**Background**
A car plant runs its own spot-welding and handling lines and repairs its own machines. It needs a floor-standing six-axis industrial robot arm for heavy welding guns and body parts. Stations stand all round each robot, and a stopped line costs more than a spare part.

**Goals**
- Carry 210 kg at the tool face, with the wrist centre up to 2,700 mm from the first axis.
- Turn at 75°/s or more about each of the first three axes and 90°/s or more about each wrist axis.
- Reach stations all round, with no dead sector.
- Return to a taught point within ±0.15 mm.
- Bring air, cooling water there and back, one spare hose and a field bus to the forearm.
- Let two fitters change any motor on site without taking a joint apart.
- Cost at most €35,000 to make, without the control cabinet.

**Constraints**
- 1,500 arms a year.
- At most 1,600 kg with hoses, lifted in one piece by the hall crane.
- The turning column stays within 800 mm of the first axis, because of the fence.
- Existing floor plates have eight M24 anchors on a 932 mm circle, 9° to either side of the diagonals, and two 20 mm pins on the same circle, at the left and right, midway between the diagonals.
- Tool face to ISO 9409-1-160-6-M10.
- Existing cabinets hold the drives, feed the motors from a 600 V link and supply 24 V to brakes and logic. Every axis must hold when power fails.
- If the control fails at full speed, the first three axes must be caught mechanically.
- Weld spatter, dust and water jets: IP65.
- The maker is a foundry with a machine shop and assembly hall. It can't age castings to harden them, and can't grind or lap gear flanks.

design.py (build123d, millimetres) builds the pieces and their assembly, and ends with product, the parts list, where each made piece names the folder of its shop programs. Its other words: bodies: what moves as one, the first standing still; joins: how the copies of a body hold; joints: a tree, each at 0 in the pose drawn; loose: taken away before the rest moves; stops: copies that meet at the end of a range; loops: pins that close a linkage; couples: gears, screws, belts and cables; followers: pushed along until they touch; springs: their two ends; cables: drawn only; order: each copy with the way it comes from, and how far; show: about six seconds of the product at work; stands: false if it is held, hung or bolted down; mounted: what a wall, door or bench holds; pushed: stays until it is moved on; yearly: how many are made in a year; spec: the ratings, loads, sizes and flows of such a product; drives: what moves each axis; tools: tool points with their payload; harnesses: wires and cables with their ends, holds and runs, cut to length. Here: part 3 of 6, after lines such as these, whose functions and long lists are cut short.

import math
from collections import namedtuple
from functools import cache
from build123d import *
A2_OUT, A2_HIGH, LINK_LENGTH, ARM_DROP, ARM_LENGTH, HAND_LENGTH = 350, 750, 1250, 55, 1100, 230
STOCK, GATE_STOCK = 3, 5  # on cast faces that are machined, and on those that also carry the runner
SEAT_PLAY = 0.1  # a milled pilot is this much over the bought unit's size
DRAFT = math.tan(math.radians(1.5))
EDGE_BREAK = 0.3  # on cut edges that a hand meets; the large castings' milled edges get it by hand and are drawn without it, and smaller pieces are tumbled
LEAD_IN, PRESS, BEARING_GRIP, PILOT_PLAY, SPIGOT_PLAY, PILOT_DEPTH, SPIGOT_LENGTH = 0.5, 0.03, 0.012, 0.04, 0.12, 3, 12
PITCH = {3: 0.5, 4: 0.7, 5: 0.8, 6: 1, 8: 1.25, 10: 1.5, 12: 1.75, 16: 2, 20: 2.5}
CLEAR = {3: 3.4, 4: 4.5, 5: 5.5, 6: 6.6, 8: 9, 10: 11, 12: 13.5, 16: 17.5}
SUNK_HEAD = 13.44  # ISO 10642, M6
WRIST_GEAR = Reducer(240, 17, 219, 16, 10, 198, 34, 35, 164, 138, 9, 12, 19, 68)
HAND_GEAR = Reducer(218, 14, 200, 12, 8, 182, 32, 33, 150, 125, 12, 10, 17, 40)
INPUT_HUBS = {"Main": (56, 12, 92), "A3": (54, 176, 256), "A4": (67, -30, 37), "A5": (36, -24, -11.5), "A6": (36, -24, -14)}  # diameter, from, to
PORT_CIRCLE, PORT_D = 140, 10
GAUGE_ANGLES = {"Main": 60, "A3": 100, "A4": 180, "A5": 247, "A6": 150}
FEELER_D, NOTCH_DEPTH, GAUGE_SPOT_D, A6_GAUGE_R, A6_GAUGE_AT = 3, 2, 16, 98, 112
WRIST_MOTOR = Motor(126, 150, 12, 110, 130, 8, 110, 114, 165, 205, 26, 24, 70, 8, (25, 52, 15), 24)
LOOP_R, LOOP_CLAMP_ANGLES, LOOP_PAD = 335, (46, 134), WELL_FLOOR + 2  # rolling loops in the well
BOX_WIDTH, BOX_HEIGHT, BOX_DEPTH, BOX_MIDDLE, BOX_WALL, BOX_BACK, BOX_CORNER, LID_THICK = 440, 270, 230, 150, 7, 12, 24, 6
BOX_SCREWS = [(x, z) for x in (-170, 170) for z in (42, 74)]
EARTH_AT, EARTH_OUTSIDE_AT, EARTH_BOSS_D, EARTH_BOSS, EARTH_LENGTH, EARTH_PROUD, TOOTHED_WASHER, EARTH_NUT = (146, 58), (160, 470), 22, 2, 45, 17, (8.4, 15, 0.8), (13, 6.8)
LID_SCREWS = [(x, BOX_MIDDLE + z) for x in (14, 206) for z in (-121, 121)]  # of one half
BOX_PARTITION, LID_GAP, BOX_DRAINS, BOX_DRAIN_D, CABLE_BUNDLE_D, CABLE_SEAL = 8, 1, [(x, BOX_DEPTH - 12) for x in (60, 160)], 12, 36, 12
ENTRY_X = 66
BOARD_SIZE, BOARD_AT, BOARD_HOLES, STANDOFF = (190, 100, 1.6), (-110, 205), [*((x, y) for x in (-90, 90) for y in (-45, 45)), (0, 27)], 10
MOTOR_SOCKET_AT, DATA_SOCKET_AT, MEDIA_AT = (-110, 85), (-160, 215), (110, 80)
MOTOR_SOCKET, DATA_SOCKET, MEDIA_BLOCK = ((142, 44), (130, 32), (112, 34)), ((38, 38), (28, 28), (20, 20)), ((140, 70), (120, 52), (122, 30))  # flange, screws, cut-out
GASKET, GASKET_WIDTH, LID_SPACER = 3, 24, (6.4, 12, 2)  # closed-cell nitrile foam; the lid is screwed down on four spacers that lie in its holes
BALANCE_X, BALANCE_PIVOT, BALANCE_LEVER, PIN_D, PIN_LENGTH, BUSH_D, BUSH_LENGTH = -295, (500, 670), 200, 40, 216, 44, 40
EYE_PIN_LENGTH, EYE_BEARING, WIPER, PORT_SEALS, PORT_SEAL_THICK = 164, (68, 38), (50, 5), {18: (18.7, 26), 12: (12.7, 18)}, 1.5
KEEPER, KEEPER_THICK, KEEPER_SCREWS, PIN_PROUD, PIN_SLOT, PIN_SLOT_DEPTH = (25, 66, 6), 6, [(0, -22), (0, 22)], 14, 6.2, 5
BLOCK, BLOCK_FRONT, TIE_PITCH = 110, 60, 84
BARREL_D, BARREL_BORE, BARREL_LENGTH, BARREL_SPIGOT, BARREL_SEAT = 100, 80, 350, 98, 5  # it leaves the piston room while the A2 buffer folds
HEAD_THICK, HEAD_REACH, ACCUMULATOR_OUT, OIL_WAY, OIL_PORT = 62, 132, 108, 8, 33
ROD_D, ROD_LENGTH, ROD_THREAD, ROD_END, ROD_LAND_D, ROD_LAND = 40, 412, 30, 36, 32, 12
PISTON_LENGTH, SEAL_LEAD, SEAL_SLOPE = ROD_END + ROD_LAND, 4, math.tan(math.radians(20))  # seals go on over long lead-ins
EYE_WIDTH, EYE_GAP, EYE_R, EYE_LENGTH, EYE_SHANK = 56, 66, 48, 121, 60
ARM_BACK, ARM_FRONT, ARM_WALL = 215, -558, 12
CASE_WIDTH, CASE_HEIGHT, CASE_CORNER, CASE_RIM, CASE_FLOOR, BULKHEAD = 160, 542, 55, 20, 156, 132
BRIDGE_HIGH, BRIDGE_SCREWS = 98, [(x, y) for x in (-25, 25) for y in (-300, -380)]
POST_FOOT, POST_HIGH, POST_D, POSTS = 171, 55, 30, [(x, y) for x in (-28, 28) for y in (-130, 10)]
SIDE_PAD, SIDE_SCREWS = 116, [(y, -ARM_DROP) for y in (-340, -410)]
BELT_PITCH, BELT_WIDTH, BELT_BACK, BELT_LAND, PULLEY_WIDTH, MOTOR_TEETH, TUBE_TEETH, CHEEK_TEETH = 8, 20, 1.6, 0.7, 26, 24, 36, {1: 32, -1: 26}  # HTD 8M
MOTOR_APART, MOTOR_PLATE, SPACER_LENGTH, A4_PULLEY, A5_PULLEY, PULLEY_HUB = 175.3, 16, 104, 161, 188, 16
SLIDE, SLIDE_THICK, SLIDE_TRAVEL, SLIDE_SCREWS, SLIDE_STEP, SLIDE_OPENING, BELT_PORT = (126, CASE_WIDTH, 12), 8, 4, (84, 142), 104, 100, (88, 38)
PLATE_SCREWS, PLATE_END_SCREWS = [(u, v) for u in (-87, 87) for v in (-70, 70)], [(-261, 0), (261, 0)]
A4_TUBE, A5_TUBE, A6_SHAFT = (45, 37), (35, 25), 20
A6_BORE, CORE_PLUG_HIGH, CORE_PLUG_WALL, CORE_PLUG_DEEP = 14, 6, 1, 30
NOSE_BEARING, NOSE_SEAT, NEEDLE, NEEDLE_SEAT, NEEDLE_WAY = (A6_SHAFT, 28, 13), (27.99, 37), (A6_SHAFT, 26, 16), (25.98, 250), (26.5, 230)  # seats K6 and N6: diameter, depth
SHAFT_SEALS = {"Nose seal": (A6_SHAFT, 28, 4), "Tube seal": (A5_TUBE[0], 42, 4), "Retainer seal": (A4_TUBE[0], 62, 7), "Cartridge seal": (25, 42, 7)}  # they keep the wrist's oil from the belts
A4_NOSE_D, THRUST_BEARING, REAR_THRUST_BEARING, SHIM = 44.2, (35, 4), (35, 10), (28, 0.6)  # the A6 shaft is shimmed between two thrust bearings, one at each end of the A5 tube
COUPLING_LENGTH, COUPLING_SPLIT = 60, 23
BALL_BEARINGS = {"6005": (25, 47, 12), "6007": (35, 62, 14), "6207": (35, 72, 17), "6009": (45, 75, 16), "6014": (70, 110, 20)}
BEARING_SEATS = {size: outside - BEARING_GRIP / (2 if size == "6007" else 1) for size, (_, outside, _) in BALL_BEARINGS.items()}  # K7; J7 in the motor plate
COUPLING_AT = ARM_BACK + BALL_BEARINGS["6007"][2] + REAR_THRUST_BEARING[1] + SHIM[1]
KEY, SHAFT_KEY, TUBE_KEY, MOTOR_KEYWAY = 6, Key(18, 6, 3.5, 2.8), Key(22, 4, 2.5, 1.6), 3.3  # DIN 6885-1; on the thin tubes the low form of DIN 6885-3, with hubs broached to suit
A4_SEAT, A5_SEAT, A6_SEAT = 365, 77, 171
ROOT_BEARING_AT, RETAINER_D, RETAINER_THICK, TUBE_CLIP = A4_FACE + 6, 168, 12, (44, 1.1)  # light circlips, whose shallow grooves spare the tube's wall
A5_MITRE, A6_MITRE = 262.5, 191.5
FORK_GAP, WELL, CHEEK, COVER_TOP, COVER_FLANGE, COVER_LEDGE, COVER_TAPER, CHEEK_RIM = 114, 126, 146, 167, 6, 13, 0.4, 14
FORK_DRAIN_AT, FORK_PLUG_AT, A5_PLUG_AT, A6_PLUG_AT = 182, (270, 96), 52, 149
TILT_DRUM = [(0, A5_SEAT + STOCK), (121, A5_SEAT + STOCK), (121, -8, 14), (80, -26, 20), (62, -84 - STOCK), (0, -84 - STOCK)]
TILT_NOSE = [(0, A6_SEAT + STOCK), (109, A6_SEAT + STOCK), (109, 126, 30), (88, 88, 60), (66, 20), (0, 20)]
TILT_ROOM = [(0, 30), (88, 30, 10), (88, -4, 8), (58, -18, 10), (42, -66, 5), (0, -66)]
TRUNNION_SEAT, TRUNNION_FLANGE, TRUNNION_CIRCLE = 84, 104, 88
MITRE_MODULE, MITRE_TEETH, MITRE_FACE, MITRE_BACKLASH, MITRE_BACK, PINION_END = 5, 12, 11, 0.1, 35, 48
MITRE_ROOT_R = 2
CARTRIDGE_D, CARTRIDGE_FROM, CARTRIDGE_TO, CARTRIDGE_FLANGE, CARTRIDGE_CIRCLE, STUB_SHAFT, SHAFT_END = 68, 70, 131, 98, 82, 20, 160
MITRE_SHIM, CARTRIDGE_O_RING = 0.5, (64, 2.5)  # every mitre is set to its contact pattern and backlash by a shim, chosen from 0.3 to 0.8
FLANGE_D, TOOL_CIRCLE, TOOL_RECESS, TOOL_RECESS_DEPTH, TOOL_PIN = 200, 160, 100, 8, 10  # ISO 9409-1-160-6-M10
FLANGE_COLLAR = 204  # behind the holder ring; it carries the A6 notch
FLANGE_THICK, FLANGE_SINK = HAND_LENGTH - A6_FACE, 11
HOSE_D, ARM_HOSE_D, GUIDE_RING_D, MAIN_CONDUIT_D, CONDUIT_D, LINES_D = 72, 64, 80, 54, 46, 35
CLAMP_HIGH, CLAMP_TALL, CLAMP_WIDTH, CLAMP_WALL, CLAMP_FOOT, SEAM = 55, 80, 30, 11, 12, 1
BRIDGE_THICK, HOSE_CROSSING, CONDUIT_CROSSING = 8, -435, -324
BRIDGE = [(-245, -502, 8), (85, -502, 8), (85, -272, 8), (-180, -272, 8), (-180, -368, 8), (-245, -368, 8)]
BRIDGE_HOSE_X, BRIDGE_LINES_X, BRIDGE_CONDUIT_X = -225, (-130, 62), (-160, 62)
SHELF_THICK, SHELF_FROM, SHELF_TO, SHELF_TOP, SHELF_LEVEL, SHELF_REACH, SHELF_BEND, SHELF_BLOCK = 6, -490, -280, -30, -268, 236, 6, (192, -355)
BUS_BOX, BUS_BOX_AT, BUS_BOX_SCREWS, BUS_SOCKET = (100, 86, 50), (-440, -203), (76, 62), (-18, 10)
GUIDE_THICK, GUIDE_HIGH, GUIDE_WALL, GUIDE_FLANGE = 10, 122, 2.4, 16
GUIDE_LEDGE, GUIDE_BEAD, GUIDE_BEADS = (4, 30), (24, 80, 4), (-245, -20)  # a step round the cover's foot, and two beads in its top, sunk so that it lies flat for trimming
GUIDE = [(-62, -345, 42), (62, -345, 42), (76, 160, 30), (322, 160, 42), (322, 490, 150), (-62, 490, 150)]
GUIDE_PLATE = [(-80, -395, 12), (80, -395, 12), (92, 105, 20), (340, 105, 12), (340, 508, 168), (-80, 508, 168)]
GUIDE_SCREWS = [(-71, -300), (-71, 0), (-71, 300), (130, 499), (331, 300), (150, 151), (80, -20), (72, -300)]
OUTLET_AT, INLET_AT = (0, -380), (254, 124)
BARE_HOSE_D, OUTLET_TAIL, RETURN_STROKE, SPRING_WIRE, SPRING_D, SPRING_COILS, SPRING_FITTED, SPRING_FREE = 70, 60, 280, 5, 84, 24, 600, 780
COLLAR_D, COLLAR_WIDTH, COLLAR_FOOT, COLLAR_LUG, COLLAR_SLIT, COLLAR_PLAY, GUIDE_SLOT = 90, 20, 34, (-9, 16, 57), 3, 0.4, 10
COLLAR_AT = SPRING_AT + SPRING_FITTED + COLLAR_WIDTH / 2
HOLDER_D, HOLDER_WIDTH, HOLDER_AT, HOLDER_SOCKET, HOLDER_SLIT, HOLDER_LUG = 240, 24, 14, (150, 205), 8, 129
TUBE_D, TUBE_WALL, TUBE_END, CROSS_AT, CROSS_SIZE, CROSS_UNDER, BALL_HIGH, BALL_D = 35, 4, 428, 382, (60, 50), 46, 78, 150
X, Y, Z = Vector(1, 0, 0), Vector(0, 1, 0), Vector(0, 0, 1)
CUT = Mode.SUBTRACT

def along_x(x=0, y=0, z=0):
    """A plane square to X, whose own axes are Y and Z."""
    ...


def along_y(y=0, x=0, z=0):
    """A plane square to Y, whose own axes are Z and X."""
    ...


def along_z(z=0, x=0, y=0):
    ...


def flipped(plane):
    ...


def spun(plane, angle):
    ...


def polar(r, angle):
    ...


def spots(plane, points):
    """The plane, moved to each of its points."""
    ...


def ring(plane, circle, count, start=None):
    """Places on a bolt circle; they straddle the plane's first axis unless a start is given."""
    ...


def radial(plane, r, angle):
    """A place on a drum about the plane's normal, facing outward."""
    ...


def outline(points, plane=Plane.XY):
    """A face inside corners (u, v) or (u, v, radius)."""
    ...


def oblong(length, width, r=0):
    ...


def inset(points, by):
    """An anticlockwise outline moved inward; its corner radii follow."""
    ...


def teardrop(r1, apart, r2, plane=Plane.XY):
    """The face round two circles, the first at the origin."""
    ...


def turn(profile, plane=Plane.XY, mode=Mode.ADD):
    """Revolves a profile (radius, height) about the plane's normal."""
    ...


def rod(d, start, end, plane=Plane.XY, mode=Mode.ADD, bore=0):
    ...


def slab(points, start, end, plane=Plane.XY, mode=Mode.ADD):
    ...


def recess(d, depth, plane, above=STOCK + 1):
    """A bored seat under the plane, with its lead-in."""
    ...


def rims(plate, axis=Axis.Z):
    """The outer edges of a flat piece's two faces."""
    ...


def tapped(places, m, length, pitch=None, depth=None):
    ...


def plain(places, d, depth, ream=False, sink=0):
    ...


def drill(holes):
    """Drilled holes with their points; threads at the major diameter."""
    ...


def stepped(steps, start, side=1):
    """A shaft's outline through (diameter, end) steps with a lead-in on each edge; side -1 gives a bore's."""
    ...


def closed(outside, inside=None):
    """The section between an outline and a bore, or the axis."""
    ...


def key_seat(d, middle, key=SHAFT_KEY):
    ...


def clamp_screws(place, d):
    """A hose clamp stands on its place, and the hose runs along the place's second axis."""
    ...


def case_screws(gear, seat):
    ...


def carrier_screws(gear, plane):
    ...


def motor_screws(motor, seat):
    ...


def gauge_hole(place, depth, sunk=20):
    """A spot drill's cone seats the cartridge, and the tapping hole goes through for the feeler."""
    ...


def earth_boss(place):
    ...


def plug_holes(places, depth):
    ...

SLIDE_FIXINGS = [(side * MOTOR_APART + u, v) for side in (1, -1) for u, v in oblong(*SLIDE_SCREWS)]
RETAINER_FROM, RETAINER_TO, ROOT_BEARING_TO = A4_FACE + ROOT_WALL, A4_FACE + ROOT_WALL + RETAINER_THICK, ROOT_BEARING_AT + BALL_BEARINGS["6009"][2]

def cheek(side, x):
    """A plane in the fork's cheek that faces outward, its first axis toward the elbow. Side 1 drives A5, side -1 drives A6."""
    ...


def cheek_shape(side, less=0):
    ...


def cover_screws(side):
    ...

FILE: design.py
def cover_casting(side):
    with BuildPart() as cover:
        loft([teardrop(*cheek_shape(side, less), along_z(z)) for less, z in ((-0.05, -GATE_STOCK), (COVER_TAPER, COVER_FLANGE + STOCK))], ruled=True)
        loft([teardrop(*cheek_shape(side, less), along_z(z)) for less, z in ((COVER_LEDGE, COVER_FLANGE + STOCK), (14, COVER_TOP - CHEEK - 3), (18, COVER_TOP - CHEEK))], ruled=True)
        loft([teardrop(*cheek_shape(side, less), along_z(z)) for less, z in ((18, -GATE_STOCK), (20, COVER_TOP - CHEEK - 5))], ruled=True, mode=CUT)
    return cover.part


def cover_holes(side):
    return plain(spots(along_z(COVER_FLANGE), cover_screws(side)), CLEAR[6], COVER_FLANGE + 2)


def belt_cover(side):
    """Its flange is milled on both sides: for the joint, and for the screws' heads."""
    with BuildSketch(along_z(COVER_FLANGE)) as ledge:
        add(teardrop(*cheek_shape(side, -1)))
        add(teardrop(*cheek_shape(side, COVER_LEDGE)), mode=CUT)
    with BuildPart() as cover:
        add(cover_casting(side))
        split(bisect_by=Plane.XY, keep=Keep.TOP)
        extrude(ledge.sketch, STOCK, dir=Z, mode=CUT)
        drill(cover_holes(side))
    return cover.part


def make_large_belt_cover():
    return belt_cover(1)


def make_small_belt_cover():
    return belt_cover(-1)


NOSE = flipped(along_y())
A6_NOTCH = polar(A6_GAUGE_R, GAUGE_ANGLES["A6"])
TILT_GAUGE = flipped(spots(NOSE.offset(A6_GAUGE_AT), [A6_NOTCH])[0])
TILT_POCKET = A5_SEAT - WRIST_GEAR.tail - 3
TILT_PLUGS = [radial(along_x(14), 120, 0), *(radial(along_x(A5_PLUG_AT), 120, angle) for angle in (90, 270)), *(radial(NOSE.offset(A6_PLUG_AT), 108, angle) for angle in (60, 240))]
TILT_HOLES = [*tapped(case_screws(WRIST_GEAR, along_x(A5_SEAT)), WRIST_GEAR.m, 24), *tapped(case_screws(HAND_GEAR, NOSE.offset(A6_SEAT)), HAND_GEAR.m, 22),
              *tapped(ring(NOSE.offset(WELL), CARTRIDGE_CIRCLE, 4, 0), 6, 13), *tapped(ring(cheek(-1, TRUNNION_SEAT), TRUNNION_CIRCLE, 6), 6, 14), *gauge_hole(TILT_GAUGE, A6_SEAT - A6_GAUGE_AT + 1), *plug_holes(TILT_PLUGS, 36),
              *plain(ring(along_x(TILT_POCKET), PORT_CIRCLE, 4), PORT_D, 12)]


@cache
def tilt_skin():
    with BuildPart() as tilt:
        turn(TILT_DRUM, along_x())
        turn(TILT_NOSE, NOSE)
    return tilt.part


@cache
def tilt_casting():
    with BuildPart() as room:
        turn(TILT_ROOM, along_x())
        rod(110, CARTRIDGE_FROM - 2, WELL, NOSE, CUT)
    with BuildPart() as tilt:
        add(tilt_skin())
        add(room.part, mode=CUT)
        rod(WRIST_GEAR.flange + 8, A5_SEAT + STOCK, FORK_GAP, along_x(), CUT)
        rod(WRIST_GEAR.spigot - 2 * STOCK, TILT_POCKET, FORK_GAP, along_x(), CUT)
        rod(CARTRIDGE_D - 2 * STOCK, 50, FORK_GAP, cheek(-1, 0), CUT)
        for d, start in ((HAND_GEAR.spigot - 2 * STOCK, A6_SEAT - HAND_GEAR.tail - 3), (CARTRIDGE_FLANGE + 6, WELL + STOCK), (CARTRIDGE_D - 2 * STOCK, 30)):
            rod(d, start, A6_SEAT + 10, NOSE, CUT)
        rod(CARTRIDGE_D + 2, 16, CARTRIDGE_FROM + 2, NOSE, CUT)
    return tilt.part


def make_tilt_body():
    with BuildPart() as tilt:
        add(tilt_casting())
        for seat, face, bore, depth in TILT_SEATS:
            rod(face, 0, STOCK + 1, seat, CUT)
            recess(bore, depth, seat)
        drill(TILT_HOLES)
    return tilt.part


TILT_SEATS = [(along_x(A5_SEAT), WRIST_GEAR.flange + 6, WRIST_GEAR.spigot + SEAT_PLAY, WRIST_GEAR.tail + 2), (cheek(-1, TRUNNION_SEAT), 130, CARTRIDGE_D, 19),
              (NOSE.offset(A6_SEAT), HAND_GEAR.flange + 6, HAND_GEAR.spigot + SEAT_PLAY, HAND_GEAR.tail + 2), (NOSE.offset(WELL), CARTRIDGE_FLANGE + 4, CARTRIDGE_D, WELL - CARTRIDGE_FROM + 1)]


# ---------------------------------------------------------------- wrist drive

MITRE_CONE = MITRE_MODULE * MITRE_TEETH / math.sqrt(2)
MITRE_TOE = 1 - MITRE_FACE / MITRE_CONE


def on_cone(height, across=0, share=1):
    """A point of a mitre gear's back cone, above its pitch line, and drawn in toward the apex by share."""
    return Vector((MITRE_CONE + height) / math.sqrt(2), across, (MITRE_CONE - height) / math.sqrt(2)) * share


def mitre_flank():
    """Half a tooth gap on the back cone, as (height, half width): root, base circle, middle and tip of a 20 degree involute."""
    pressure, teeth = math.radians(20), MITRE_TEETH * math.sqrt(2)
    base = MITRE_CONE * math.cos(pressure)
    points = []
    for r in (base, MITRE_CONE + 0.2 * MITRE_MODULE, MITRE_CONE + 1.15 * MITRE_MODULE):
        roll = math.acos(base / r)
        half = math.pi / 2 / teeth - math.tan(pressure) + pressure + math.tan(roll) - roll
        points.append((r * math.cos(half) - MITRE_CONE, r * math.sin(half) + MITRE_BACKLASH / 2))
    return [(-1.2 * MITRE_MODULE, points[0][1]), *points]


MITRE_TIP = on_cone(MITRE_MODULE)
MITRE_FRONT = MITRE_TIP.Z * MITRE_TOE
MITRE_BLANK = [(MITRE_TIP.X * MITRE_TOE, MITRE_FRONT), (MITRE_TIP.X, MITRE_TIP.Z), (MITRE_TIP.X + MITRE_TIP.Z - MITRE_BACK, MITRE_BACK)]
JOURNAL = BALL_BEARINGS["6005"][0]
SHAFT_STEPS = [(32, CARTRIDGE_FROM), (JOURNAL, CARTRIDGE_TO), (STUB_SHAFT, SHAFT_END)]
PULLEY_KEY, INPUT_KEY, INPUT_FROM, PINION_PIN = CARTRIDGE_TO + PULLEY_WIDTH / 2, 55, 44, (MITRE_BACK + PINION_END) / 2
CLIP_GROOVE = (19, CARTRIDGE_TO + PULLEY_WIDTH, 1.3)  # DIN 471, 20 x 1.2
MITRE_SHAFT = MITRE_BLANK + [(16, MITRE_BACK)] + stepped(SHAFT_STEPS, MITRE_BACK)[2:]
INPUT_SHAFT = stepped([(STUB_SHAFT, CARTRIDGE_FROM - 4), *SHAFT_STEPS], INPUT_FROM)
TUBE_SOCKET, SOCKET_D = 32, A5_TUBE[0] - PRESS
TUBE_PINION = MITRE_BLANK + [(23, MITRE_BACK)] + stepped([(46, PINION_END)], MITRE_BACK)[2:], stepped([(A6_SHAFT + 2, TUBE_SOCKET), (SOCKET_D, PINION_END)], MITRE_FRONT, -1)
PINION_HUB_END = round(A5_MITRE - A6_MITRE + MITRE_FRONT - THRUST_BEARING[1] - SHIM[1])
SHAFT_PINION = MITRE_BLANK + [(16, MITRE_BACK)] + stepped([(32, PINION_HUB_END)], MITRE_BACK)[2:], stepped([(A6_SHAFT, PINION_HUB_END)], MITRE_FRONT, -1)


def cross_hole(d, at, angle=0):
    return plain([radial(along_z(at), d / 2, angle)], 6, d + 2, ream=True)


TUBE_PINION_HOLES = tapped([radial(along_z(PINION_PIN), 23, 0)], 6, 9)


def mitre_teeth(phase=0):
    """Straight teeth, with a gap on the first axis unless they are shifted by a part of the pitch."""
    def gap(share):
        r = MITRE_ROOT_R / share
        (root, wide), *flank = ((h, max(w, r + 0.1)) for h, w in mitre_flank())
        corner = [(root + r + v, wide - r + u) for u, v in (polar(r, angle) for angle in (-90, -50, -12))]
        left, right = ([on_cone(h, side * w, share) for h, w in corner + flank] for side in (1, -1))
        return Wire([Edge.make_line(right[0], left[0]), Edge.make_three_point_arc(*left[:3]), Edge.make_line(*left[2:4]), Edge.make_three_point_arc(*left[3:]), Edge.make_line(left[5], right[5]),
                     Edge.make_three_point_arc(*right[:2:-1]), Edge.make_line(right[3], right[2]), Edge.make_three_point_arc(*right[2::-1])])
    one = Solid.make_loft([gap(0.56), gap(0.64), gap(1.03)], ruled=True)
    add([one.rotate(Axis.Z, 360 * (k + phase) / MITRE_TEETH) for k in range(MITRE_TEETH)], mode=CUT)


def groove(d, start, width):
    rod(d + 6, start, start + width, mode=CUT, bore=d)


def pulley_end():
    groove(*CLIP_GROOVE)
    key_seat(STUB_SHAFT, PULLEY_KEY)


def make_mitre_shaft():
    with BuildPart() as shaft:
        turn(closed(MITRE_SHAFT))
        mitre_teeth()
        pulley_end()
    return shaft.part


def make_input_shaft():
    with BuildPart() as shaft:
        turn(closed(INPUT_SHAFT))
        key_seat(STUB_SHAFT, INPUT_KEY)
        pulley_end()
    return shaft.part


def make_tube_pinion():
    with BuildPart() as pinion:
        turn(closed(*TUBE_PINION))
        mitre_teeth(0.5)
        drill(TUBE_PINION_HOLES)
    return pinion.part


def make_shaft_pinion():
    with BuildPart() as pinion:
        turn(closed(*SHAFT_PINION))
        mitre_teeth(0.5)
        drill(cross_hole(32, PINION_PIN))
    return pinion.part


# The three shafts are measured from the wrist's centre
A4_SPAN = A4_SEAT - WRIST_GEAR.tail + 1, ARM_LENGTH + A4_PULLEY + PULLEY_WIDTH
A4_SHOULDER = A4_SEAT + INPUT_HUBS["A4"][2]
A4_KEYS = (A4_NOSE_D, A4_SEAT + 10), (A4_TUBE[0], A4_SPAN[1] - PULLEY_WIDTH / 2)
A4_GROOVES = [(TUBE_CLIP[0], start, TUBE_CLIP[1]) for start in (ROOT_BEARING_AT - TUBE_CLIP[1], ROOT_BEARING_TO)]
A4_TUBE_HOLES = plain([flipped(along_z(A4_SPAN[0]))], *SHAFT_SEALS["Tube seal"][1:], ream=True)
A5_SPAN = A5_MITRE + TUBE_SOCKET, ARM_LENGTH + ARM_BACK + BALL_BEARINGS["6007"][2]
A5_KEYS = ((A5_TUBE[0], ARM_LENGTH + A5_PULLEY + PULLEY_WIDTH / 2),)
A5_ENDS = [flipped(along_z(A5_SPAN[0])), along_z(A5_SPAN[1])]
A5_TUBE_HOLES = [*plain(A5_ENDS, *NEEDLE_WAY), *plain(A5_ENDS, *NEEDLE_SEAT, ream=True), *plain(A5_ENDS[:1], *NOSE_SEAT, ream=True),
                 *plain([radial(along_z(A5_MITRE + PINION_PIN), A5_TUBE[0] / 2, 0)], 6.1, 7)]
COUPLING_PIN = 11
A6_SPAN = A6_MITRE + 21, ARM_LENGTH + COUPLING_AT + COUPLING_SPLIT - 1
A6_SHAFT_HOLES = cross_hole(A6_SHAFT, A6_MITRE + PINION_PIN) + cross_hole(A6_SHAFT, ARM_LENGTH + COUPLING_AT + COUPLING_PIN, 90)


def tube_outline(d, start, end):
    """One diameter all along, with a slim lead-in at each end."""
    return [(d / 2 - 0.4, start), (d / 2, start + 1), (d / 2, end - 1), (d / 2 - 0.4, end)]


A4_OUTLINE = [(A4_NOSE_D / 2, A4_SPAN[0]), *tube_outline(A4_TUBE[0], A4_SHOULDER, A4_SPAN[1])]
A5_OUTLINE = tube_outline(A5_TUBE[0], *A5_SPAN)


def make_a4_tube():
    with BuildPart() as tube:
        turn(closed(A4_OUTLINE, [(A4_TUBE[1] / 2, end) for end in A4_SPAN]))
        for d, middle in A4_KEYS:
            key_seat(d, middle, TUBE_KEY)
        for sizes in A4_GROOVES:
            groove(*sizes)
        drill(A4_TUBE_HOLES)
    return tube.part


def make_a5_tube():
    with BuildPart() as tube:
        turn(closed(A5_OUTLINE, [(A5_TUBE[1] / 2, end) for end in A5_SPAN]))
        key_seat(*A5_KEYS[0], TUBE_KEY)
        drill(A5_TUBE_HOLES)
    return tube.part


def make_a6_shaft():
    with BuildPart() as shaft:
        rod(A6_SHAFT, *A6_SPAN, bore=A6_BORE)
        drill(A6_SHAFT_HOLES)
    return shaft.part


COUPLING_D = 44
COUPLING = stepped([(COUPLING_D, COUPLING_LENGTH)], 0), stepped([(A6_SHAFT, COUPLING_SPLIT), (WRIST_MOTOR.shaft, COUPLING_LENGTH)], 0, -1)
COUPLING_KEYWAY = WRIST_MOTOR.shaft / 2 + MOTOR_KEYWAY  # DIN 6885, 8 x 7


def make_coupling():
    """Pinned to the A6 shaft; it slides on the motor's key as the arm warms."""
    with BuildPart() as sleeve:
        turn(closed(*COUPLING))
        slab([(0, -WRIST_MOTOR.key / 2), (COUPLING_KEYWAY, -WRIST_MOTOR.key / 2), (COUPLING_KEYWAY, WRIST_MOTOR.key / 2), (0, WRIST_MOTOR.key / 2)], 0, COUPLING_LENGTH, mode=CUT)
        drill(COUPLING_HOLES)
    return sleeve.part


COUPLING_HOLES = cross_hole(COUPLING_D, COUPLING_PIN, 90)
SEAT_D, SEAT_WIDTH = BEARING_SEATS["6005"], BALL_BEARINGS["6005"][2]
CARTRIDGE_BORE = stepped([(SEAT_D, CARTRIDGE_FROM + SEAT_WIDTH), (42, CARTRIDGE_TO - SEAT_WIDTH), (SEAT_D, CARTRIDGE_TO)], CARTRIDGE_FROM, -1)

CARTRIDGE = stepped([(CARTRIDGE_D - PILOT_PLAY, WELL + MITRE_SHIM), (CARTRIDGE_FLANGE, CARTRIDGE_TO)], CARTRIDGE_FROM)
CARTRIDGE_HOLES = plain(ring(along_z(CARTRIDGE_TO), CARTRIDGE_CIRCLE, 4, 0), CLEAR[6], 6, sink=SUNK_HEAD)
TRUNNION_TOP, TRUNNION_GROOVE = TRUNNION_SEAT + 8, (67, WELL - 3, 2.65)  # DIN 471, 70 x 2.5
TRUNNION_SHOULDER = TRUNNION_GROOVE[1] - BALL_BEARINGS["6014"][2]
TRUNNION = stepped([(CARTRIDGE_D - PILOT_PLAY, TRUNNION_SEAT + MITRE_SHIM), (TRUNNION_FLANGE, TRUNNION_TOP), (76, TRUNNION_SHOULDER), (BALL_BEARINGS["6014"][0], CARTRIDGE_TO)], CARTRIDGE_FROM)
TRUNNION_HOLES = plain(ring(flipped(along_z(TRUNNION_SEAT + MITRE_SHIM)), TRUNNION_CIRCLE, 6), CLEAR[6], 9)
CARTRIDGE_SEAL_GROOVE, TRUNNION_SEAL_GROOVE = ((CARTRIDGE_O_RING[0], start, 3.15) for start in (96, 75))


def make_bearing_cartridge():
    with BuildPart() as cartridge:
        turn(closed(CARTRIDGE, CARTRIDGE_BORE))
        groove(*CARTRIDGE_SEAL_GROOVE)
        drill(CARTRIDGE_HOLES)
    return cartridge.part


def make_trunnion():
    with BuildPart() as trunnion:
        turn(closed(TRUNNION, CARTRIDGE_BORE))
        groove(*TRUNNION_GROOVE)
        groove(*TRUNNION_SEAL_GROOVE)
        drill(TRUNNION_HOLES)
    return trunnion.part


def make_cartridge_shim(outside=CARTRIDGE_FLANGE, holes=(CARTRIDGE_CIRCLE, 4, 0)):
    with BuildPart() as shim:
        rod(outside, 0, MITRE_SHIM, bore=CARTRIDGE_D + 1)
        drill(plain(ring(along_z(MITRE_SHIM), *holes), CLEAR[6], 1))
    return shim.part


def make_trunnion_shim():
    return make_cartridge_shim(TRUNNION_FLANGE, (TRUNNION_CIRCLE, 6))


PLATE_SEAT, SLIDE_LEVEL = along_z(MOTOR_PLATE), MOTOR_PLATE - SLIDE_THICK
PLATE_SINK, SPACER_SPIGOT = (14, 9), 2
PLATE_PILOTS = [*((along_z(SLIDE_LEVEL, side * MOTOR_APART), SLIDE_OPENING, SLIDE_LEVEL + 0.3) for side in (1, -1)), (PLATE_SEAT, WRIST_MOTOR.pilot, SPACER_SPIGOT)]
BELT_PORTS = spots(PLATE_SEAT, [(side * BELT_PORT[0], -BELT_PORT[1]) for side in (1, -1)])
MOTOR_PLATE_HOLES = [*plain(spots(PLATE_SEAT, PLATE_SCREWS), CLEAR[8], MOTOR_PLATE + 1), *plain(spots(along_z(SLIDE_LEVEL), PLATE_END_SCREWS + SLIDE_FIXINGS), CLEAR[8], SLIDE_LEVEL + 1),
                     *tapped(motor_screws(WRIST_MOTOR, PLATE_SEAT), 8, MOTOR_PLATE + 3), *plug_holes(BELT_PORTS, MOTOR_PLATE + 1)]
SLIDE_HOLES = tapped(motor_screws(WRIST_MOTOR, along_z(SLIDE_THICK)), 8, SLIDE_THICK + 3)
SPACER = (stepped([(WRIST_MOTOR.pilot - SEAT_PLAY, 0), (WRIST_MOTOR.corner - 2, SPACER_LENGTH)], 0.2 - SPACER_SPIGOT),
          stepped([(100, SPACER_LENGTH - 5), (WRIST_MOTOR.pilot, SPACER_LENGTH)], 0.2 - SPACER_SPIGOT, -1))
SPACER_HOLES = plain(motor_screws(WRIST_MOTOR, along_z(SPACER_LENGTH)), CLEAR[8], SPACER_LENGTH + 1)


def make_motor_plate():
    with BuildPart() as plate:
        slab(oblong(CASE_HEIGHT, CASE_WIDTH, CASE_CORNER), 0, SLIDE_LEVEL)
        slab(oblong(2 * SLIDE_STEP, CASE_WIDTH), SLIDE_LEVEL, MOTOR_PLATE)
        for seat, d, depth in PLATE_PILOTS:
            recess(d, depth, seat)
        recess(BEARING_SEATS["6007"], MOTOR_PLATE, PLATE_SEAT.offset(-SPACER_SPIGOT))
        for sink in spots(along_z(MOTOR_PLATE), PLATE_SCREWS):
            recess(*PLATE_SINK, sink)
        drill(MOTOR_PLATE_HOLES)
    return plate.part


def slide_blank():
    with BuildSketch() as blank:
        RectangleRounded(*SLIDE)
        Circle(WRIST_MOTOR.pilot / 2 + 0.5, mode=CUT)
        with Locations(*oblong(*SLIDE_SCREWS)):
            SlotCenterToCenter(2 * SLIDE_TRAVEL, CLEAR[8], mode=CUT)
    return blank.face()


def make_motor_slide():
    with BuildPart() as slide:
        extrude(slide_blank(), SLIDE_THICK, dir=Z)
        drill(SLIDE_HOLES)
    return slide.part


def make_motor_spacer():
    with BuildPart() as spacer:
        turn(closed(*SPACER))
        drill(SPACER_HOLES)
    return spacer.part


FLANGE = (stepped([(FLANGE_COLLAR, 0), (FLANGE_D, FLANGE_THICK)], -PILOT_DEPTH),
          stepped([(HAND_GEAR.carrier, 0), (42, FLANGE_THICK - TOOL_RECESS_DEPTH), (TOOL_RECESS, FLANGE_THICK)], -PILOT_DEPTH, -1))
TOOL_FACE = along_z(FLANGE_THICK)
FLANGE_SINK_D = 18
JACKING_HOLES = tapped(ring(TOOL_FACE, HAND_GEAR.out_circle, 2, 75), 8, FLANGE_THICK + 3)
FLANGE_NOTCH = plain([flipped(along_z(-PILOT_DEPTH, *A6_NOTCH))], 6, 0.5)
FLANGE_HOLES = [*plain(carrier_screws(HAND_GEAR, TOOL_FACE), CLEAR[10], FLANGE_THICK + 1), *tapped(ring(TOOL_FACE, TOOL_CIRCLE, 6), 10, 15), *plain(ring(TOOL_FACE, TOOL_CIRCLE, 1, 0), TOOL_PIN, 14, ream=True)]


def make_tool_flange():
    with BuildPart() as flange:
        turn(closed(*FLANGE))
        for sink in carrier_screws(HAND_GEAR, TOOL_FACE):
            recess(FLANGE_SINK_D, FLANGE_SINK, sink)
        drill(FLANGE_HOLES + JACKING_HOLES + FLANGE_NOTCH)
    return flange.part


def thread_relief(m, pitch):
    """Diameter and width, after DIN 76."""
    return m - 1.6 * pitch, round(2.5 * pitch)


GAUGE_M, GAUGE_SHANK, GAUGE_D, GAUGE_HIGH, GAUGE_ACROSS, GAUGE_FLAT = 8, 11, 14, 20, 11, 7
GAUGE_ROOT, GAUGE_RELIEF = thread_relief(GAUGE_M, PITCH[GAUGE_M])
GAUGE = stepped([(GAUGE_M, 0), (GAUGE_D, GAUGE_HIGH)], -GAUGE_SHANK)
GAUGE_BORE = plain([along_z(GAUGE_HIGH)], FEELER_D, GAUGE_HIGH + GAUGE_SHANK + 1, ream=True)


def make_gauge_cartridge():
    with BuildPart() as stud:
        turn(closed(GAUGE))
        rod(GAUGE_M + 1, -GAUGE_RELIEF, 0, mode=CUT, bore=GAUGE_ROOT)
        with Locations(*((0, side * (GAUGE_ACROSS + GAUGE_D) / 2, GAUGE_HIGH) for side in (-1, 1))):
            Box(2 * GAUGE_D, GAUGE_D, 2 * GAUGE_FLAT, mode=CUT)
        drill(GAUGE_BORE)
    return stud.part


# ---------------------------------------------------------------- counterbalance

TIE_RODS = oblong(TIE_PITCH, TIE_PITCH)
PIVOT_BLOCK = [(-BLOCK / 2, -BLOCK / 2, 48), (BLOCK / 2, -BLOCK / 2, 48), (BLOCK / 2, BLOCK_FRONT), (-BLOCK / 2, BLOCK_FRONT)]
PIVOT_BLOCK_HOLES = [*tapped(spots(along_z(BLOCK_FRONT), TIE_RODS), 12, 24), *plain([along_x(BLOCK / 2)], BUSH_D, BLOCK + 2, ream=True),
                     *plain([along_z(BLOCK_FRONT - BARREL_SEAT, 0, -32)], 4, 18), *plain([flipped(along_y(-BLOCK / 2, 0, 40))], 4, 25)]
HEAD_OUTLINE = [(u * x, u * y, r) for u in (1, -1) for x, y, r in ((BLOCK / 2, -62, 20), (BLOCK / 2, 62, 20), (22, HEAD_REACH, 10), (-22, HEAD_REACH, 10))]
HEAD_SEAL, HEAD_GROOVE, HEAD_LIP = (50, 7), (86, 94, 2.3), ROD_D + 1  # the lip holds the bush against the oil's pressure
HEAD_PORTS = [Plane((0, side * HEAD_REACH, 30), X, Y * side) for side in (1, -1)]
FLANK_FOOT, FLANK_TOP = (Vector(-x, y, HEAD_PORTS[0].origin.Z) for x, y, _ in HEAD_OUTLINE[1:3])
GAUGE_PORT = Plane((FLANK_FOOT + FLANK_TOP) / 2, Z, Z.cross(FLANK_TOP - FLANK_FOOT))
ACCUMULATORS = spots(flipped(along_z()), [(0, ACCUMULATOR_OUT), (0, -ACCUMULATOR_OUT)])
HEAD_HOLES = [*plain(spots(along_z(HEAD_THICK), TIE_RODS), CLEAR[12], HEAD_THICK + 1), *plain(spots(flipped(along_z(BARREL_SEAT)), [(0, OIL_PORT), (0, -OIL_PORT)]), OIL_WAY, 29),
              *plain(HEAD_PORTS, OIL_WAY + 2, HEAD_REACH - OIL_PORT + 3), *tapped(HEAD_PORTS, 12, 12, 1.5, 15), *tapped(ACCUMULATORS, 18, 18, 1.5, 36),
              *tapped([GAUGE_PORT], 12, 12, 1.5, round(GAUGE_PORT.origin.X / GAUGE_PORT.z_dir.X))]
BARREL_MOUTH = BARREL_BORE + 2 * SEAL_LEAD * SEAL_SLOPE
BARREL = (stepped([(BARREL_SPIGOT - SPIGOT_PLAY, BARREL_SEAT + 1), (BARREL_D, BARREL_LENGTH - BARREL_SEAT - 1), (BARREL_SPIGOT - SPIGOT_PLAY, BARREL_LENGTH)], 0),
          [(BARREL_MOUTH / 2, 0), (BARREL_BORE / 2, SEAL_LEAD), (BARREL_BORE / 2, BARREL_LENGTH - SEAL_LEAD), (BARREL_MOUTH / 2, BARREL_LENGTH)])
PISTON_THREAD, PISTON_LEAD, ROD_GROOVE = 34, 2.5, (28, -8, 3.15)  # an O-ring in a groove of the rod's land seals in the piston's mouth
PISTON_MOUTH = [(ROD_LAND_D / 2, PISTON_THREAD), (ROD_LAND_D / 2, PISTON_LENGTH - PISTON_LEAD), (ROD_LAND_D / 2 + PISTON_LEAD * SEAL_SLOPE, PISTON_LENGTH)]
PISTON = stepped([(BARREL_BORE - 0.5, PISTON_LENGTH)], 0), [(ROD_THREAD / 2, 0), (ROD_THREAD / 2, PISTON_THREAD), *PISTON_MOUTH]
PISTON_GROOVE, GUIDE_GROOVE = (70, 24, 8), (75, 7, 9.7)  # diameter, from, width; the guide ring's is to ISO 10766
ROD_PITCH = 2
ROD_ROOT, ROD_RELIEF = thread_relief(ROD_THREAD, ROD_PITCH)
ROD = [*stepped([(ROD_THREAD, -ROD_LAND), (ROD_LAND_D - PILOT_PLAY, 0), (ROD_D, ROD_LENGTH)], -PISTON_LENGTH)[:-2], (ROD_D / 2, ROD_LENGTH - SEAL_LEAD), (ROD_D / 2 - SEAL_LEAD * SEAL_SLOPE, ROD_LENGTH),
       *stepped([(ROD_D, ROD_LENGTH), (ROD_THREAD, ROD_LENGTH + ROD_END)], 0)[-3:]]
ROD_EYE = [(-EYE_SHANK / 2, -EYE_LENGTH), (EYE_SHANK / 2, -EYE_LENGTH), (EYE_SHANK / 2, -62, 40), (EYE_R, -28, 40), (EYE_R, EYE_R, EYE_R - 2), (-EYE_R, EYE_R, EYE_R - 2), (-EYE_R, -28, 40), (-EYE_SHANK / 2, -62, 40)]
EYE_SEAT, EYE_NIPPLE = EYE_BEARING[0] - PRESS, flipped(along_y(-EYE_R))
ROD_EYE_HOLES = [*tapped([EYE_NIPPLE], 8, 7, 1, EYE_R - EYE_BEARING[0] / 2 + 2), *tapped([flipped(along_z(-EYE_LENGTH))], ROD_THREAD, ROD_END + 4, ROD_PITCH)]
PIN, EYE_PIN = (stepped([(PIN_D - 0.02, length)], 0) for length in (PIN_LENGTH, EYE_PIN_LENGTH))
PIN_HOLES = tapped([flipped(along_z())], 12, 20)
PIN_SLOT_FLOOR = Plane((PIN_D / 2 - PIN_SLOT_DEPTH, 0, PIN_PROUD - KEEPER_THICK / 2), Z, X)
EYE_SPACER = [stepped([(d, (EYE_GAP - EYE_BEARING[1]) / 2 - 0.2)], 0, side) for d, side in ((49, 1), (PIN_D + 0.2, -1))]  # faced to suit the cast slot


def make_pivot_block():
    with BuildPart() as block:
        slab(PIVOT_BLOCK, -BLOCK / 2, BLOCK / 2, along_x())
        chamfer(rims(block, Axis.X), EDGE_BREAK)
        recess(BARREL_SPIGOT, BARREL_SEAT, along_z(BLOCK_FRONT))
        drill(PIVOT_BLOCK_HOLES)
    return block.part


def make_cylinder_head():
    with BuildPart() as head:
        slab(HEAD_OUTLINE, 0, HEAD_THICK)
        chamfer(rims(head), EDGE_BREAK)
        recess(BARREL_SPIGOT, BARREL_SEAT, flipped(along_z()))
        recess(*HEAD_SEAL, flipped(along_z(BARREL_SEAT)))
        recess(BUSH_D, BUSH_LENGTH, flipped(along_z(BARREL_SEAT + HEAD_SEAL[1])))
        rod(HEAD_LIP, 0, HEAD_THICK, mode=CUT)
        recess(*WIPER, along_z(HEAD_THICK))
        rod(HEAD_GROOVE[1], 0, BARREL_SEAT + HEAD_GROOVE[2], mode=CUT, bore=HEAD_GROOVE[0])
        drill(HEAD_HOLES)
    return head.part


def make_barrel():
    with BuildPart() as barrel:
        turn(closed(*BARREL))
    return barrel.part


def make_piston():
    with BuildPart() as piston:
        turn(closed(*PISTON))
        for d, start, width in (PISTON_GROOVE, GUIDE_GROOVE):
            rod(BARREL_BORE, start, start + width, mode=CUT, bore=d)
    return piston.part


def make_piston_rod():
    with BuildPart() as piston_rod:
        turn(closed(ROD))
        for start in (-ROD_LAND - ROD_RELIEF, ROD_LENGTH):
            rod(ROD_THREAD + 1, start, start + ROD_RELIEF, mode=CUT, bore=ROD_ROOT)
        groove(*ROD_GROOVE)
    return piston_rod.part


def make_rod_eye():
    with BuildPart() as eye:
        slab(ROD_EYE, -EYE_WIDTH / 2, EYE_WIDTH / 2, along_x())
        chamfer(rims(eye, Axis.X), EDGE_BREAK)
        recess(EYE_SEAT, EYE_WIDTH, along_x(EYE_WIDTH / 2))
        drill(ROD_EYE_HOLES)
    return eye.part


def make_pivot_pin(profile=PIN):
    with BuildPart() as pin:
        turn(closed(profile))
        slab(oblong(PIN_SLOT, PIN_D), 0, PIN_D, PIN_SLOT_FLOOR, CUT)
        drill(PIN_HOLES)
    return pin.part


def make_eye_pin():
    return make_pivot_pin(EYE_PIN)


def make_keeper_plate():
    with BuildPart() as keeper:
        extrude(pierced(oblong(*KEEPER), KEEPER_SCREWS, CLEAR[8]), KEEPER_THICK, dir=Z)
    return keeper.part


def make_eye_spacer():
    with BuildPart() as spacer:
        turn(closed(*EYE_SPACER))
    return spacer.part


# ---------------------------------------------------------------- connection box

BOX_OUTLINE = [(u, BOX_MIDDLE + v, r) for u, v, r in oblong(BOX_WIDTH, BOX_HEIGHT, BOX_CORNER)]
ENTRIES = [(along_z(BOX_BACK, side * ENTRY_X, LOOP_PAD + CLAMP_HIGH), MAIN_CONDUIT_D) for side in (-1, 1)]
STANDOFFS = spots(along_z(BOX_BACK, *BOARD_AT), BOARD_HOLES)
LID_UNITS = {-1: [(MOTOR_SOCKET_AT, MOTOR_SOCKET, 4), (DATA_SOCKET_AT, DATA_SOCKET, 4)], 1: [(MEDIA_AT, MEDIA_BLOCK, 6)]}  # side -1 is the electric half
EARTH_STUD = along_z(BOX_BACK + EARTH_BOSS, -EARTH_AT[0], EARTH_AT[1])


def entry_screws(place, d):
    return spots(place, oblong(d + 2, d + 2))


def lid_outline(side):
    return [(side * (BOX_WIDTH + LID_GAP) / 4 + u, BOX_MIDDLE + v, BOX_CORNER if side * u > 0 else 3) for u, v in oblong((BOX_WIDTH - LID_GAP) / 2, BOX_HEIGHT)]


def lid_screws(side):
    return [(side * x, y) for x, y in LID_SCREWS]


def lid_holes(side):
    return [h for at, (_, screws, _), m in LID_UNITS[side] for h in tapped(spots(along_z(LID_THICK, *at), oblong(*screws)), m, LID_THICK + 2)]


BOX_HOLES = [*plain(spots(along_z(BOX_BACK), BOX_SCREWS), CLEAR[8], BOX_BACK + 1), *tapped(spots(along_z(BOX_DEPTH), lid_screws(-1) + lid_screws(1)), 6, 14), *tapped(STANDOFFS, 3, 7.5),
             *tapped([s for place, d in ENTRIES for s in entry_screws(place, d)], 5, BOX_BACK + 2), *plain([EARTH_STUD], CLEAR[8], BOX_BACK + EARTH_BOSS + 1),
             *plain([flipped(along_y(BOX_MIDDLE - BOX_HEIGHT / 2, *at)) for at in BOX_DRAINS], BOX_DRAIN_D, BOX_WALL + 2)]


@cache
def box_casting():
    lean = DRAFT * BOX_DEPTH * 0.7
    with BuildPart() as room:
        loft([outline(inset(BOX_OUTLINE, BOX_WALL + lean), along_z(BOX_BACK)), outline(inset(BOX_OUTLINE, BOX_WALL), along_z(BOX_DEPTH + GATE_STOCK))], ruled=True)
        fillet(room.edges().group_by(Axis.Z)[0], 4)
        bosses = [(oblong(40 if x else 47, 40, 9), (x, BOX_MIDDLE + side * (BOX_HEIGHT - BOX_WALL) / 2)) for x in ((BOX_WALL - BOX_WIDTH) / 2, 0, (BOX_WIDTH - BOX_WALL) / 2) for side in (-1, 1)]
        for boss, middle in [*bosses, (oblong(BOX_PARTITION, BOX_HEIGHT), (-BOX_PARTITION / 2, BOX_MIDDLE))]:
            loft([outline(inset(boss, -lean), along_z(0, *middle)), outline(boss, along_z(BOX_DEPTH + GATE_STOCK, *middle))], ruled=True, mode=CUT)
    with BuildPart() as box:
        loft([outline(inset(BOX_OUTLINE, lean), along_z(-STOCK)), outline(BOX_OUTLINE, along_z(BOX_DEPTH + GATE_STOCK))], ruled=True)
        add(room.part, mode=CUT)
        earth_boss(EARTH_STUD)
    return box.part


def make_connection_box():
    with BuildPart() as box:
        add(box_casting())
        split(bisect_by=Plane.XY, keep=Keep.TOP)
        split(bisect_by=along_z(BOX_DEPTH), keep=Keep.BOTTOM)
        for place, d in ENTRIES:
            recess(d + 12, BOX_BACK + 0.5, flipped(place.offset(-BOX_BACK)))
        rod(EARTH_BOSS_D + 2, 0, STOCK + 1, EARTH_STUD, CUT)
        drill(BOX_HOLES)
    return box.part


def lid_blank(side):
    with BuildSketch() as blank:
        add(outline(lid_outline(side)))
        with Locations(*lid_screws(side)):
            Circle(CLEAR[6] / 2, mode=CUT)
        for at, (_, _, opening), _ in LID_UNITS[side]:
            with Locations(at):
                RectangleRounded(*opening, 3, mode=CUT)
    return blank.face()


def make_box_lid(side=-1):
    with BuildPart() as lid:
        extrude(lid_blank(side), LID_THICK, dir=Z)
        drill(lid_holes(side))
    return lid.part


def make_media_lid():
    return make_box_lid(1)


def make_lid_gasket():
    with BuildPart() as gasket:
        with BuildSketch():
            add(outline(lid_outline(-1)))
            add(outline(inset(lid_outline(-1), GASKET_WIDTH)), mode=CUT)
            with Locations(*lid_screws(-1)):
                Circle(LID_SPACER[1] / 2, mode=CUT)
        extrude(amount=GASKET)
    return gasket.part


def make_resolver_board():
    with BuildPart() as board:
        with BuildSketch():
            Rectangle(*BOARD_SIZE[:2])
            with Locations(*BOARD_HOLES):
                Circle(1.6, mode=CUT)
        extrude(amount=BOARD_SIZE[2])
    return board.part


# ---------------------------------------------------------------- dress pack and guard

BRIDGE_CLAMPS = [(spun(along_z(BRIDGE_THICK, x, y), -90), d) for xs, y, d in (((BRIDGE_HOSE_X,), HOSE_CROSSING, ARM_HOSE_D), (BRIDGE_LINES_X, HOSE_CROSSING, LINES_D), (BRIDGE_CONDUIT_X, CONDUIT_CROSSING, CONDUIT_D)) for x in xs]
BRIDGE_HOLES = tapped([s for place, d in BRIDGE_CLAMPS for s in clamp_screws(place, d)], 8, BRIDGE_THICK + 3)
GUIDE_CLAMPS = [(along_z(GUIDE_THICK, *OUTLET_AT), HOSE_D), (along_z(GUIDE_THICK, *INLET_AT), HOSE_D), (flipped(along_z(0, 190, 200)), CONDUIT_D)]
GUIDE_PLATE_HOLES = [*tapped([s for place, d in GUIDE_CLAMPS for s in clamp_screws(place, d)], 8, GUIDE_THICK + 3), *tapped(spots(along_z(GUIDE_THICK), GUIDE_SCREWS), 5, GUIDE_THICK + 2)]
GUIDE_COVER_HOLES = [*plain(spots(along_z(GUIDE_WALL), GUIDE_SCREWS), CLEAR[5], 4), *plain([flipped(along_y(GUIDE[0][1], OUTLET_AT[0], CLAMP_HIGH))], HOSE_D + 20, 40),
                     *plain([flipped(along_y(GUIDE[3][1], INLET_AT[0], CLAMP_TALL))], HOSE_D + 4, 40)]
SHELF_SEAT = spun(along_z(SHELF_LEVEL + SHELF_THICK, *SHELF_BLOCK), 90)
BUS_SEAT = along_x(SIDE_PAD, *BUS_BOX_AT)
SHELF_PIERCING = [*plain(spots(along_x(SIDE_PAD + SHELF_THICK), SIDE_SCREWS), CLEAR[8], SHELF_THICK + 1), *plain(spots(BUS_SEAT.offset(SHELF_THICK), oblong(*BUS_BOX_SCREWS)), CLEAR[5], SHELF_THICK + 1),
                  *plain(spots(BUS_SEAT.offset(SHELF_THICK), [BUS_SOCKET]), 20, SHELF_THICK + 1)]
SHELF_HOLES = tapped(spots(SHELF_SEAT, oblong(*MEDIA_BLOCK[1])), 6, SHELF_THICK + 2)


def pierced(points, holes, d):
    with BuildSketch() as blank:
        add(outline(points))
        with Locations(*holes):
            Circle(d / 2, mode=CUT)
    return blank.face()


def make_hose_bridge():
    with BuildPart() as bridge:
        extrude(pierced(BRIDGE, BRIDGE_SCREWS, CLEAR[8]), BRIDGE_THICK, dir=Z)
        chamfer(rims(bridge), EDGE_BREAK)
        drill(BRIDGE_HOLES)
    return bridge.part


def guide_blank():
    with BuildSketch() as blank:
        add(pierced(GUIDE_PLATE, POSTS, CLEAR[10]))
        with Locations((OUTLET_AT[0], COLLAR_AT - RETURN_STROKE / 2)):
            Rectangle(GUIDE_SLOT, RETURN_STROKE + COLLAR_WIDTH, mode=CUT)
    return blank.face()


def make_guide_plate():
    with BuildPart() as plate:
        extrude(guide_blank(), GUIDE_THICK, dir=Z)
        chamfer(rims(plate), EDGE_BREAK)
        drill(GUIDE_PLATE_HOLES)
    return plate.part


COLLAR_TIP = CLAMP_HIGH + GUIDE_THICK + COLLAR_PLAY
COLLAR_SCREW, TONGUE_SCREW = flipped(along_x(COLLAR_LUG[0], COLLAR_LUG[2] - 7.5, COLLAR_WIDTH / 2)), flipped(along_y(-COLLAR_TIP, 0, COLLAR_WIDTH / 2))
COLLAR_HOLES = [*plain([COLLAR_SCREW], CLEAR[6], -COLLAR_LUG[0]), *tapped([flipped(COLLAR_SCREW.offset(COLLAR_LUG[0] - COLLAR_LUG[1]))], 6, COLLAR_LUG[1] + 1), *tapped([TONGUE_SCREW], 5, 17)]


def collar_blank():
    left, right, top = COLLAR_LUG
    with BuildSketch() as blank:
        Circle(COLLAR_D / 2)
        Rectangle(COLLAR_FOOT, CLAMP_HIGH, align=(Align.CENTER, Align.MAX))
        Rectangle(GUIDE_SLOT - 2 * COLLAR_PLAY, COLLAR_TIP, align=(Align.CENTER, Align.MAX))
        add(outline([(left, 0), (right, 0), (right, top, 3), (left, top, 2)]))
        Circle(BARE_HOSE_D / 2, mode=CUT)
        Rectangle(COLLAR_SLIT, top, align=(Align.CENTER, Align.MIN), mode=CUT)
    return blank.face()


def make_hose_collar():
    with BuildPart() as collar:
        extrude(collar_blank(), COLLAR_WIDTH, dir=Z)
        drill(COLLAR_HOLES)
    return collar.part


def make_return_spring():
    with BuildPart() as spring:
        rod(SPRING_D, 0, SPRING_FITTED, bore=SPRING_D - 2 * SPRING_WIRE)
    return spring.part


POST = stepped([(POST_D, POST_HIGH)], 0), [(CLEAR[10] / 2, 0), (CLEAR[10] / 2, POST_HIGH)]


def make_guide_post():
    with BuildPart() as post:
        turn(closed(*POST))
    return post.part


def guide_hood(wall=0):
    (ledge, ledge_high), (width, length, deep) = GUIDE_LEDGE, GUIDE_BEAD
    with BuildPart() as hood:
        for less, top, r in ((0, ledge_high, 8), (ledge, GUIDE_HIGH, 26)):
            extrude(outline(inset(GUIDE, wall + less)), top - wall, taper=4)
            fillet(hood.edges().group_by(Axis.Z)[-1], r - wall)
        for y in GUIDE_BEADS:
            floor, bead = along_z(GUIDE_HIGH - deep - wall, 0, y), inset(oblong(width, length, 8), -wall / 4)
            loft([outline(bead, floor), outline(inset(bead, -2 * (deep + 1)), floor.offset(deep + 1))], ruled=True, mode=CUT)
    return hood.part


def make_guide_cover():
    with BuildPart() as cover:
        add(guide_hood())
        slab(inset(GUIDE, -GUIDE_FLANGE), 0, GUIDE_WALL)
        add(guide_hood(GUIDE_WALL), mode=CUT)
        drill(GUIDE_COVER_HOLES)
    return cover.part


def make_media_shelf():
    x, z, t = SIDE_PAD, SHELF_LEVEL, SHELF_THICK
    with BuildPart() as shelf:
        slab([(SHELF_TOP, x), (z, x, SHELF_BEND + t), (z, SHELF_REACH), (z + t, SHELF_REACH), (z + t, x + t, SHELF_BEND), (SHELF_TOP, x + t)], SHELF_FROM, SHELF_TO, along_y())
        slab(oblong(*MEDIA_BLOCK[2], 3), -t, 0, SHELF_SEAT, CUT)
        drill(SHELF_PIERCING + SHELF_HOLES)
    return shelf.part


HOLDER_EAR = 22
HOLDER_SCREW = along_y(HOLDER_EAR, -HOLDER_LUG)
HOLDER_PIN = sum(HOLDER_SOCKET) / 2 + 8
HOLDER_TUBE_HOLES = cross_hole(TUBE_D, HOLDER_PIN, 90)
HOLDER_TOOLING = plain(ring(along_z(HOLDER_WIDTH / 2), (HOLDER_D + FLANGE_D) / 2, 3, 0), 4.5, HOLDER_WIDTH + 1)
HOLDER_HOLES = [*plain([HOLDER_SCREW], CLEAR[8], HOLDER_EAR + 3), *tapped([flipped(along_y(-HOLDER_EAR, -HOLDER_LUG))], 8, HOLDER_EAR, depth=HOLDER_EAR + 2),
                *plain([along_x(HOLDER_SOCKET[1])], TUBE_D, HOLDER_SOCKET[1] - HOLDER_SOCKET[0] + 1, ream=True), *plain([along_z(22, HOLDER_PIN)], 6, 47, ream=True)]


def holder_casting():
    half = HOLDER_WIDTH / 2
    with BuildPart() as holder:
        loft([teardrop(HOLDER_D / 2 - less, 128, 44 - less, along_z(z)) for less, z in ((0.4, -half), (0, 0), (0.4, half))], ruled=True)
        loft([along_x(x) * Face(Wire([Edge.make_ellipse(a, b)])) for x, a, b in ((124, 40, 10), (HOLDER_SOCKET[0], 42, 23), (HOLDER_SOCKET[1], 23, 22))], ruled=True)
        lug = [(-HOLDER_LUG - 10, -HOLDER_EAR, 4), (-110, -HOLDER_EAR), (-110, HOLDER_EAR), (-HOLDER_LUG - 10, HOLDER_EAR, 4)]
        loft([outline(inset(lug, less), along_z(z)) for less, z in ((0.22, 1 - half), (0, 0), (0.22, half - 1))], ruled=True)
        slab([(0, HOLDER_SOCKET[1]), (30, HOLDER_SOCKET[1] - 0.6), (0, HOLDER_SOCKET[1] + 30), (-30, HOLDER_SOCKET[1] - 0.6)], -30, 30, along_y(), CUT)
        r = FLANGE_D / 2 - STOCK
        turn([(0, -half), (r + 0.5, -half), (r, 0), (r + 0.5, half), (0, half)], mode=CUT)
    return holder.part


def make_holder_ring():
    with BuildPart() as holder:
        add(holder_casting())
        recess(FLANGE_D, HOLDER_WIDTH, flipped(along_z(-HOLDER_WIDTH / 2)))
        with Locations((-HOLDER_LUG, 0)):
            Box(70, HOLDER_SLIT, HOLDER_WIDTH, mode=CUT)
        drill(HOLDER_HOLES + HOLDER_TOOLING)
    return holder.part
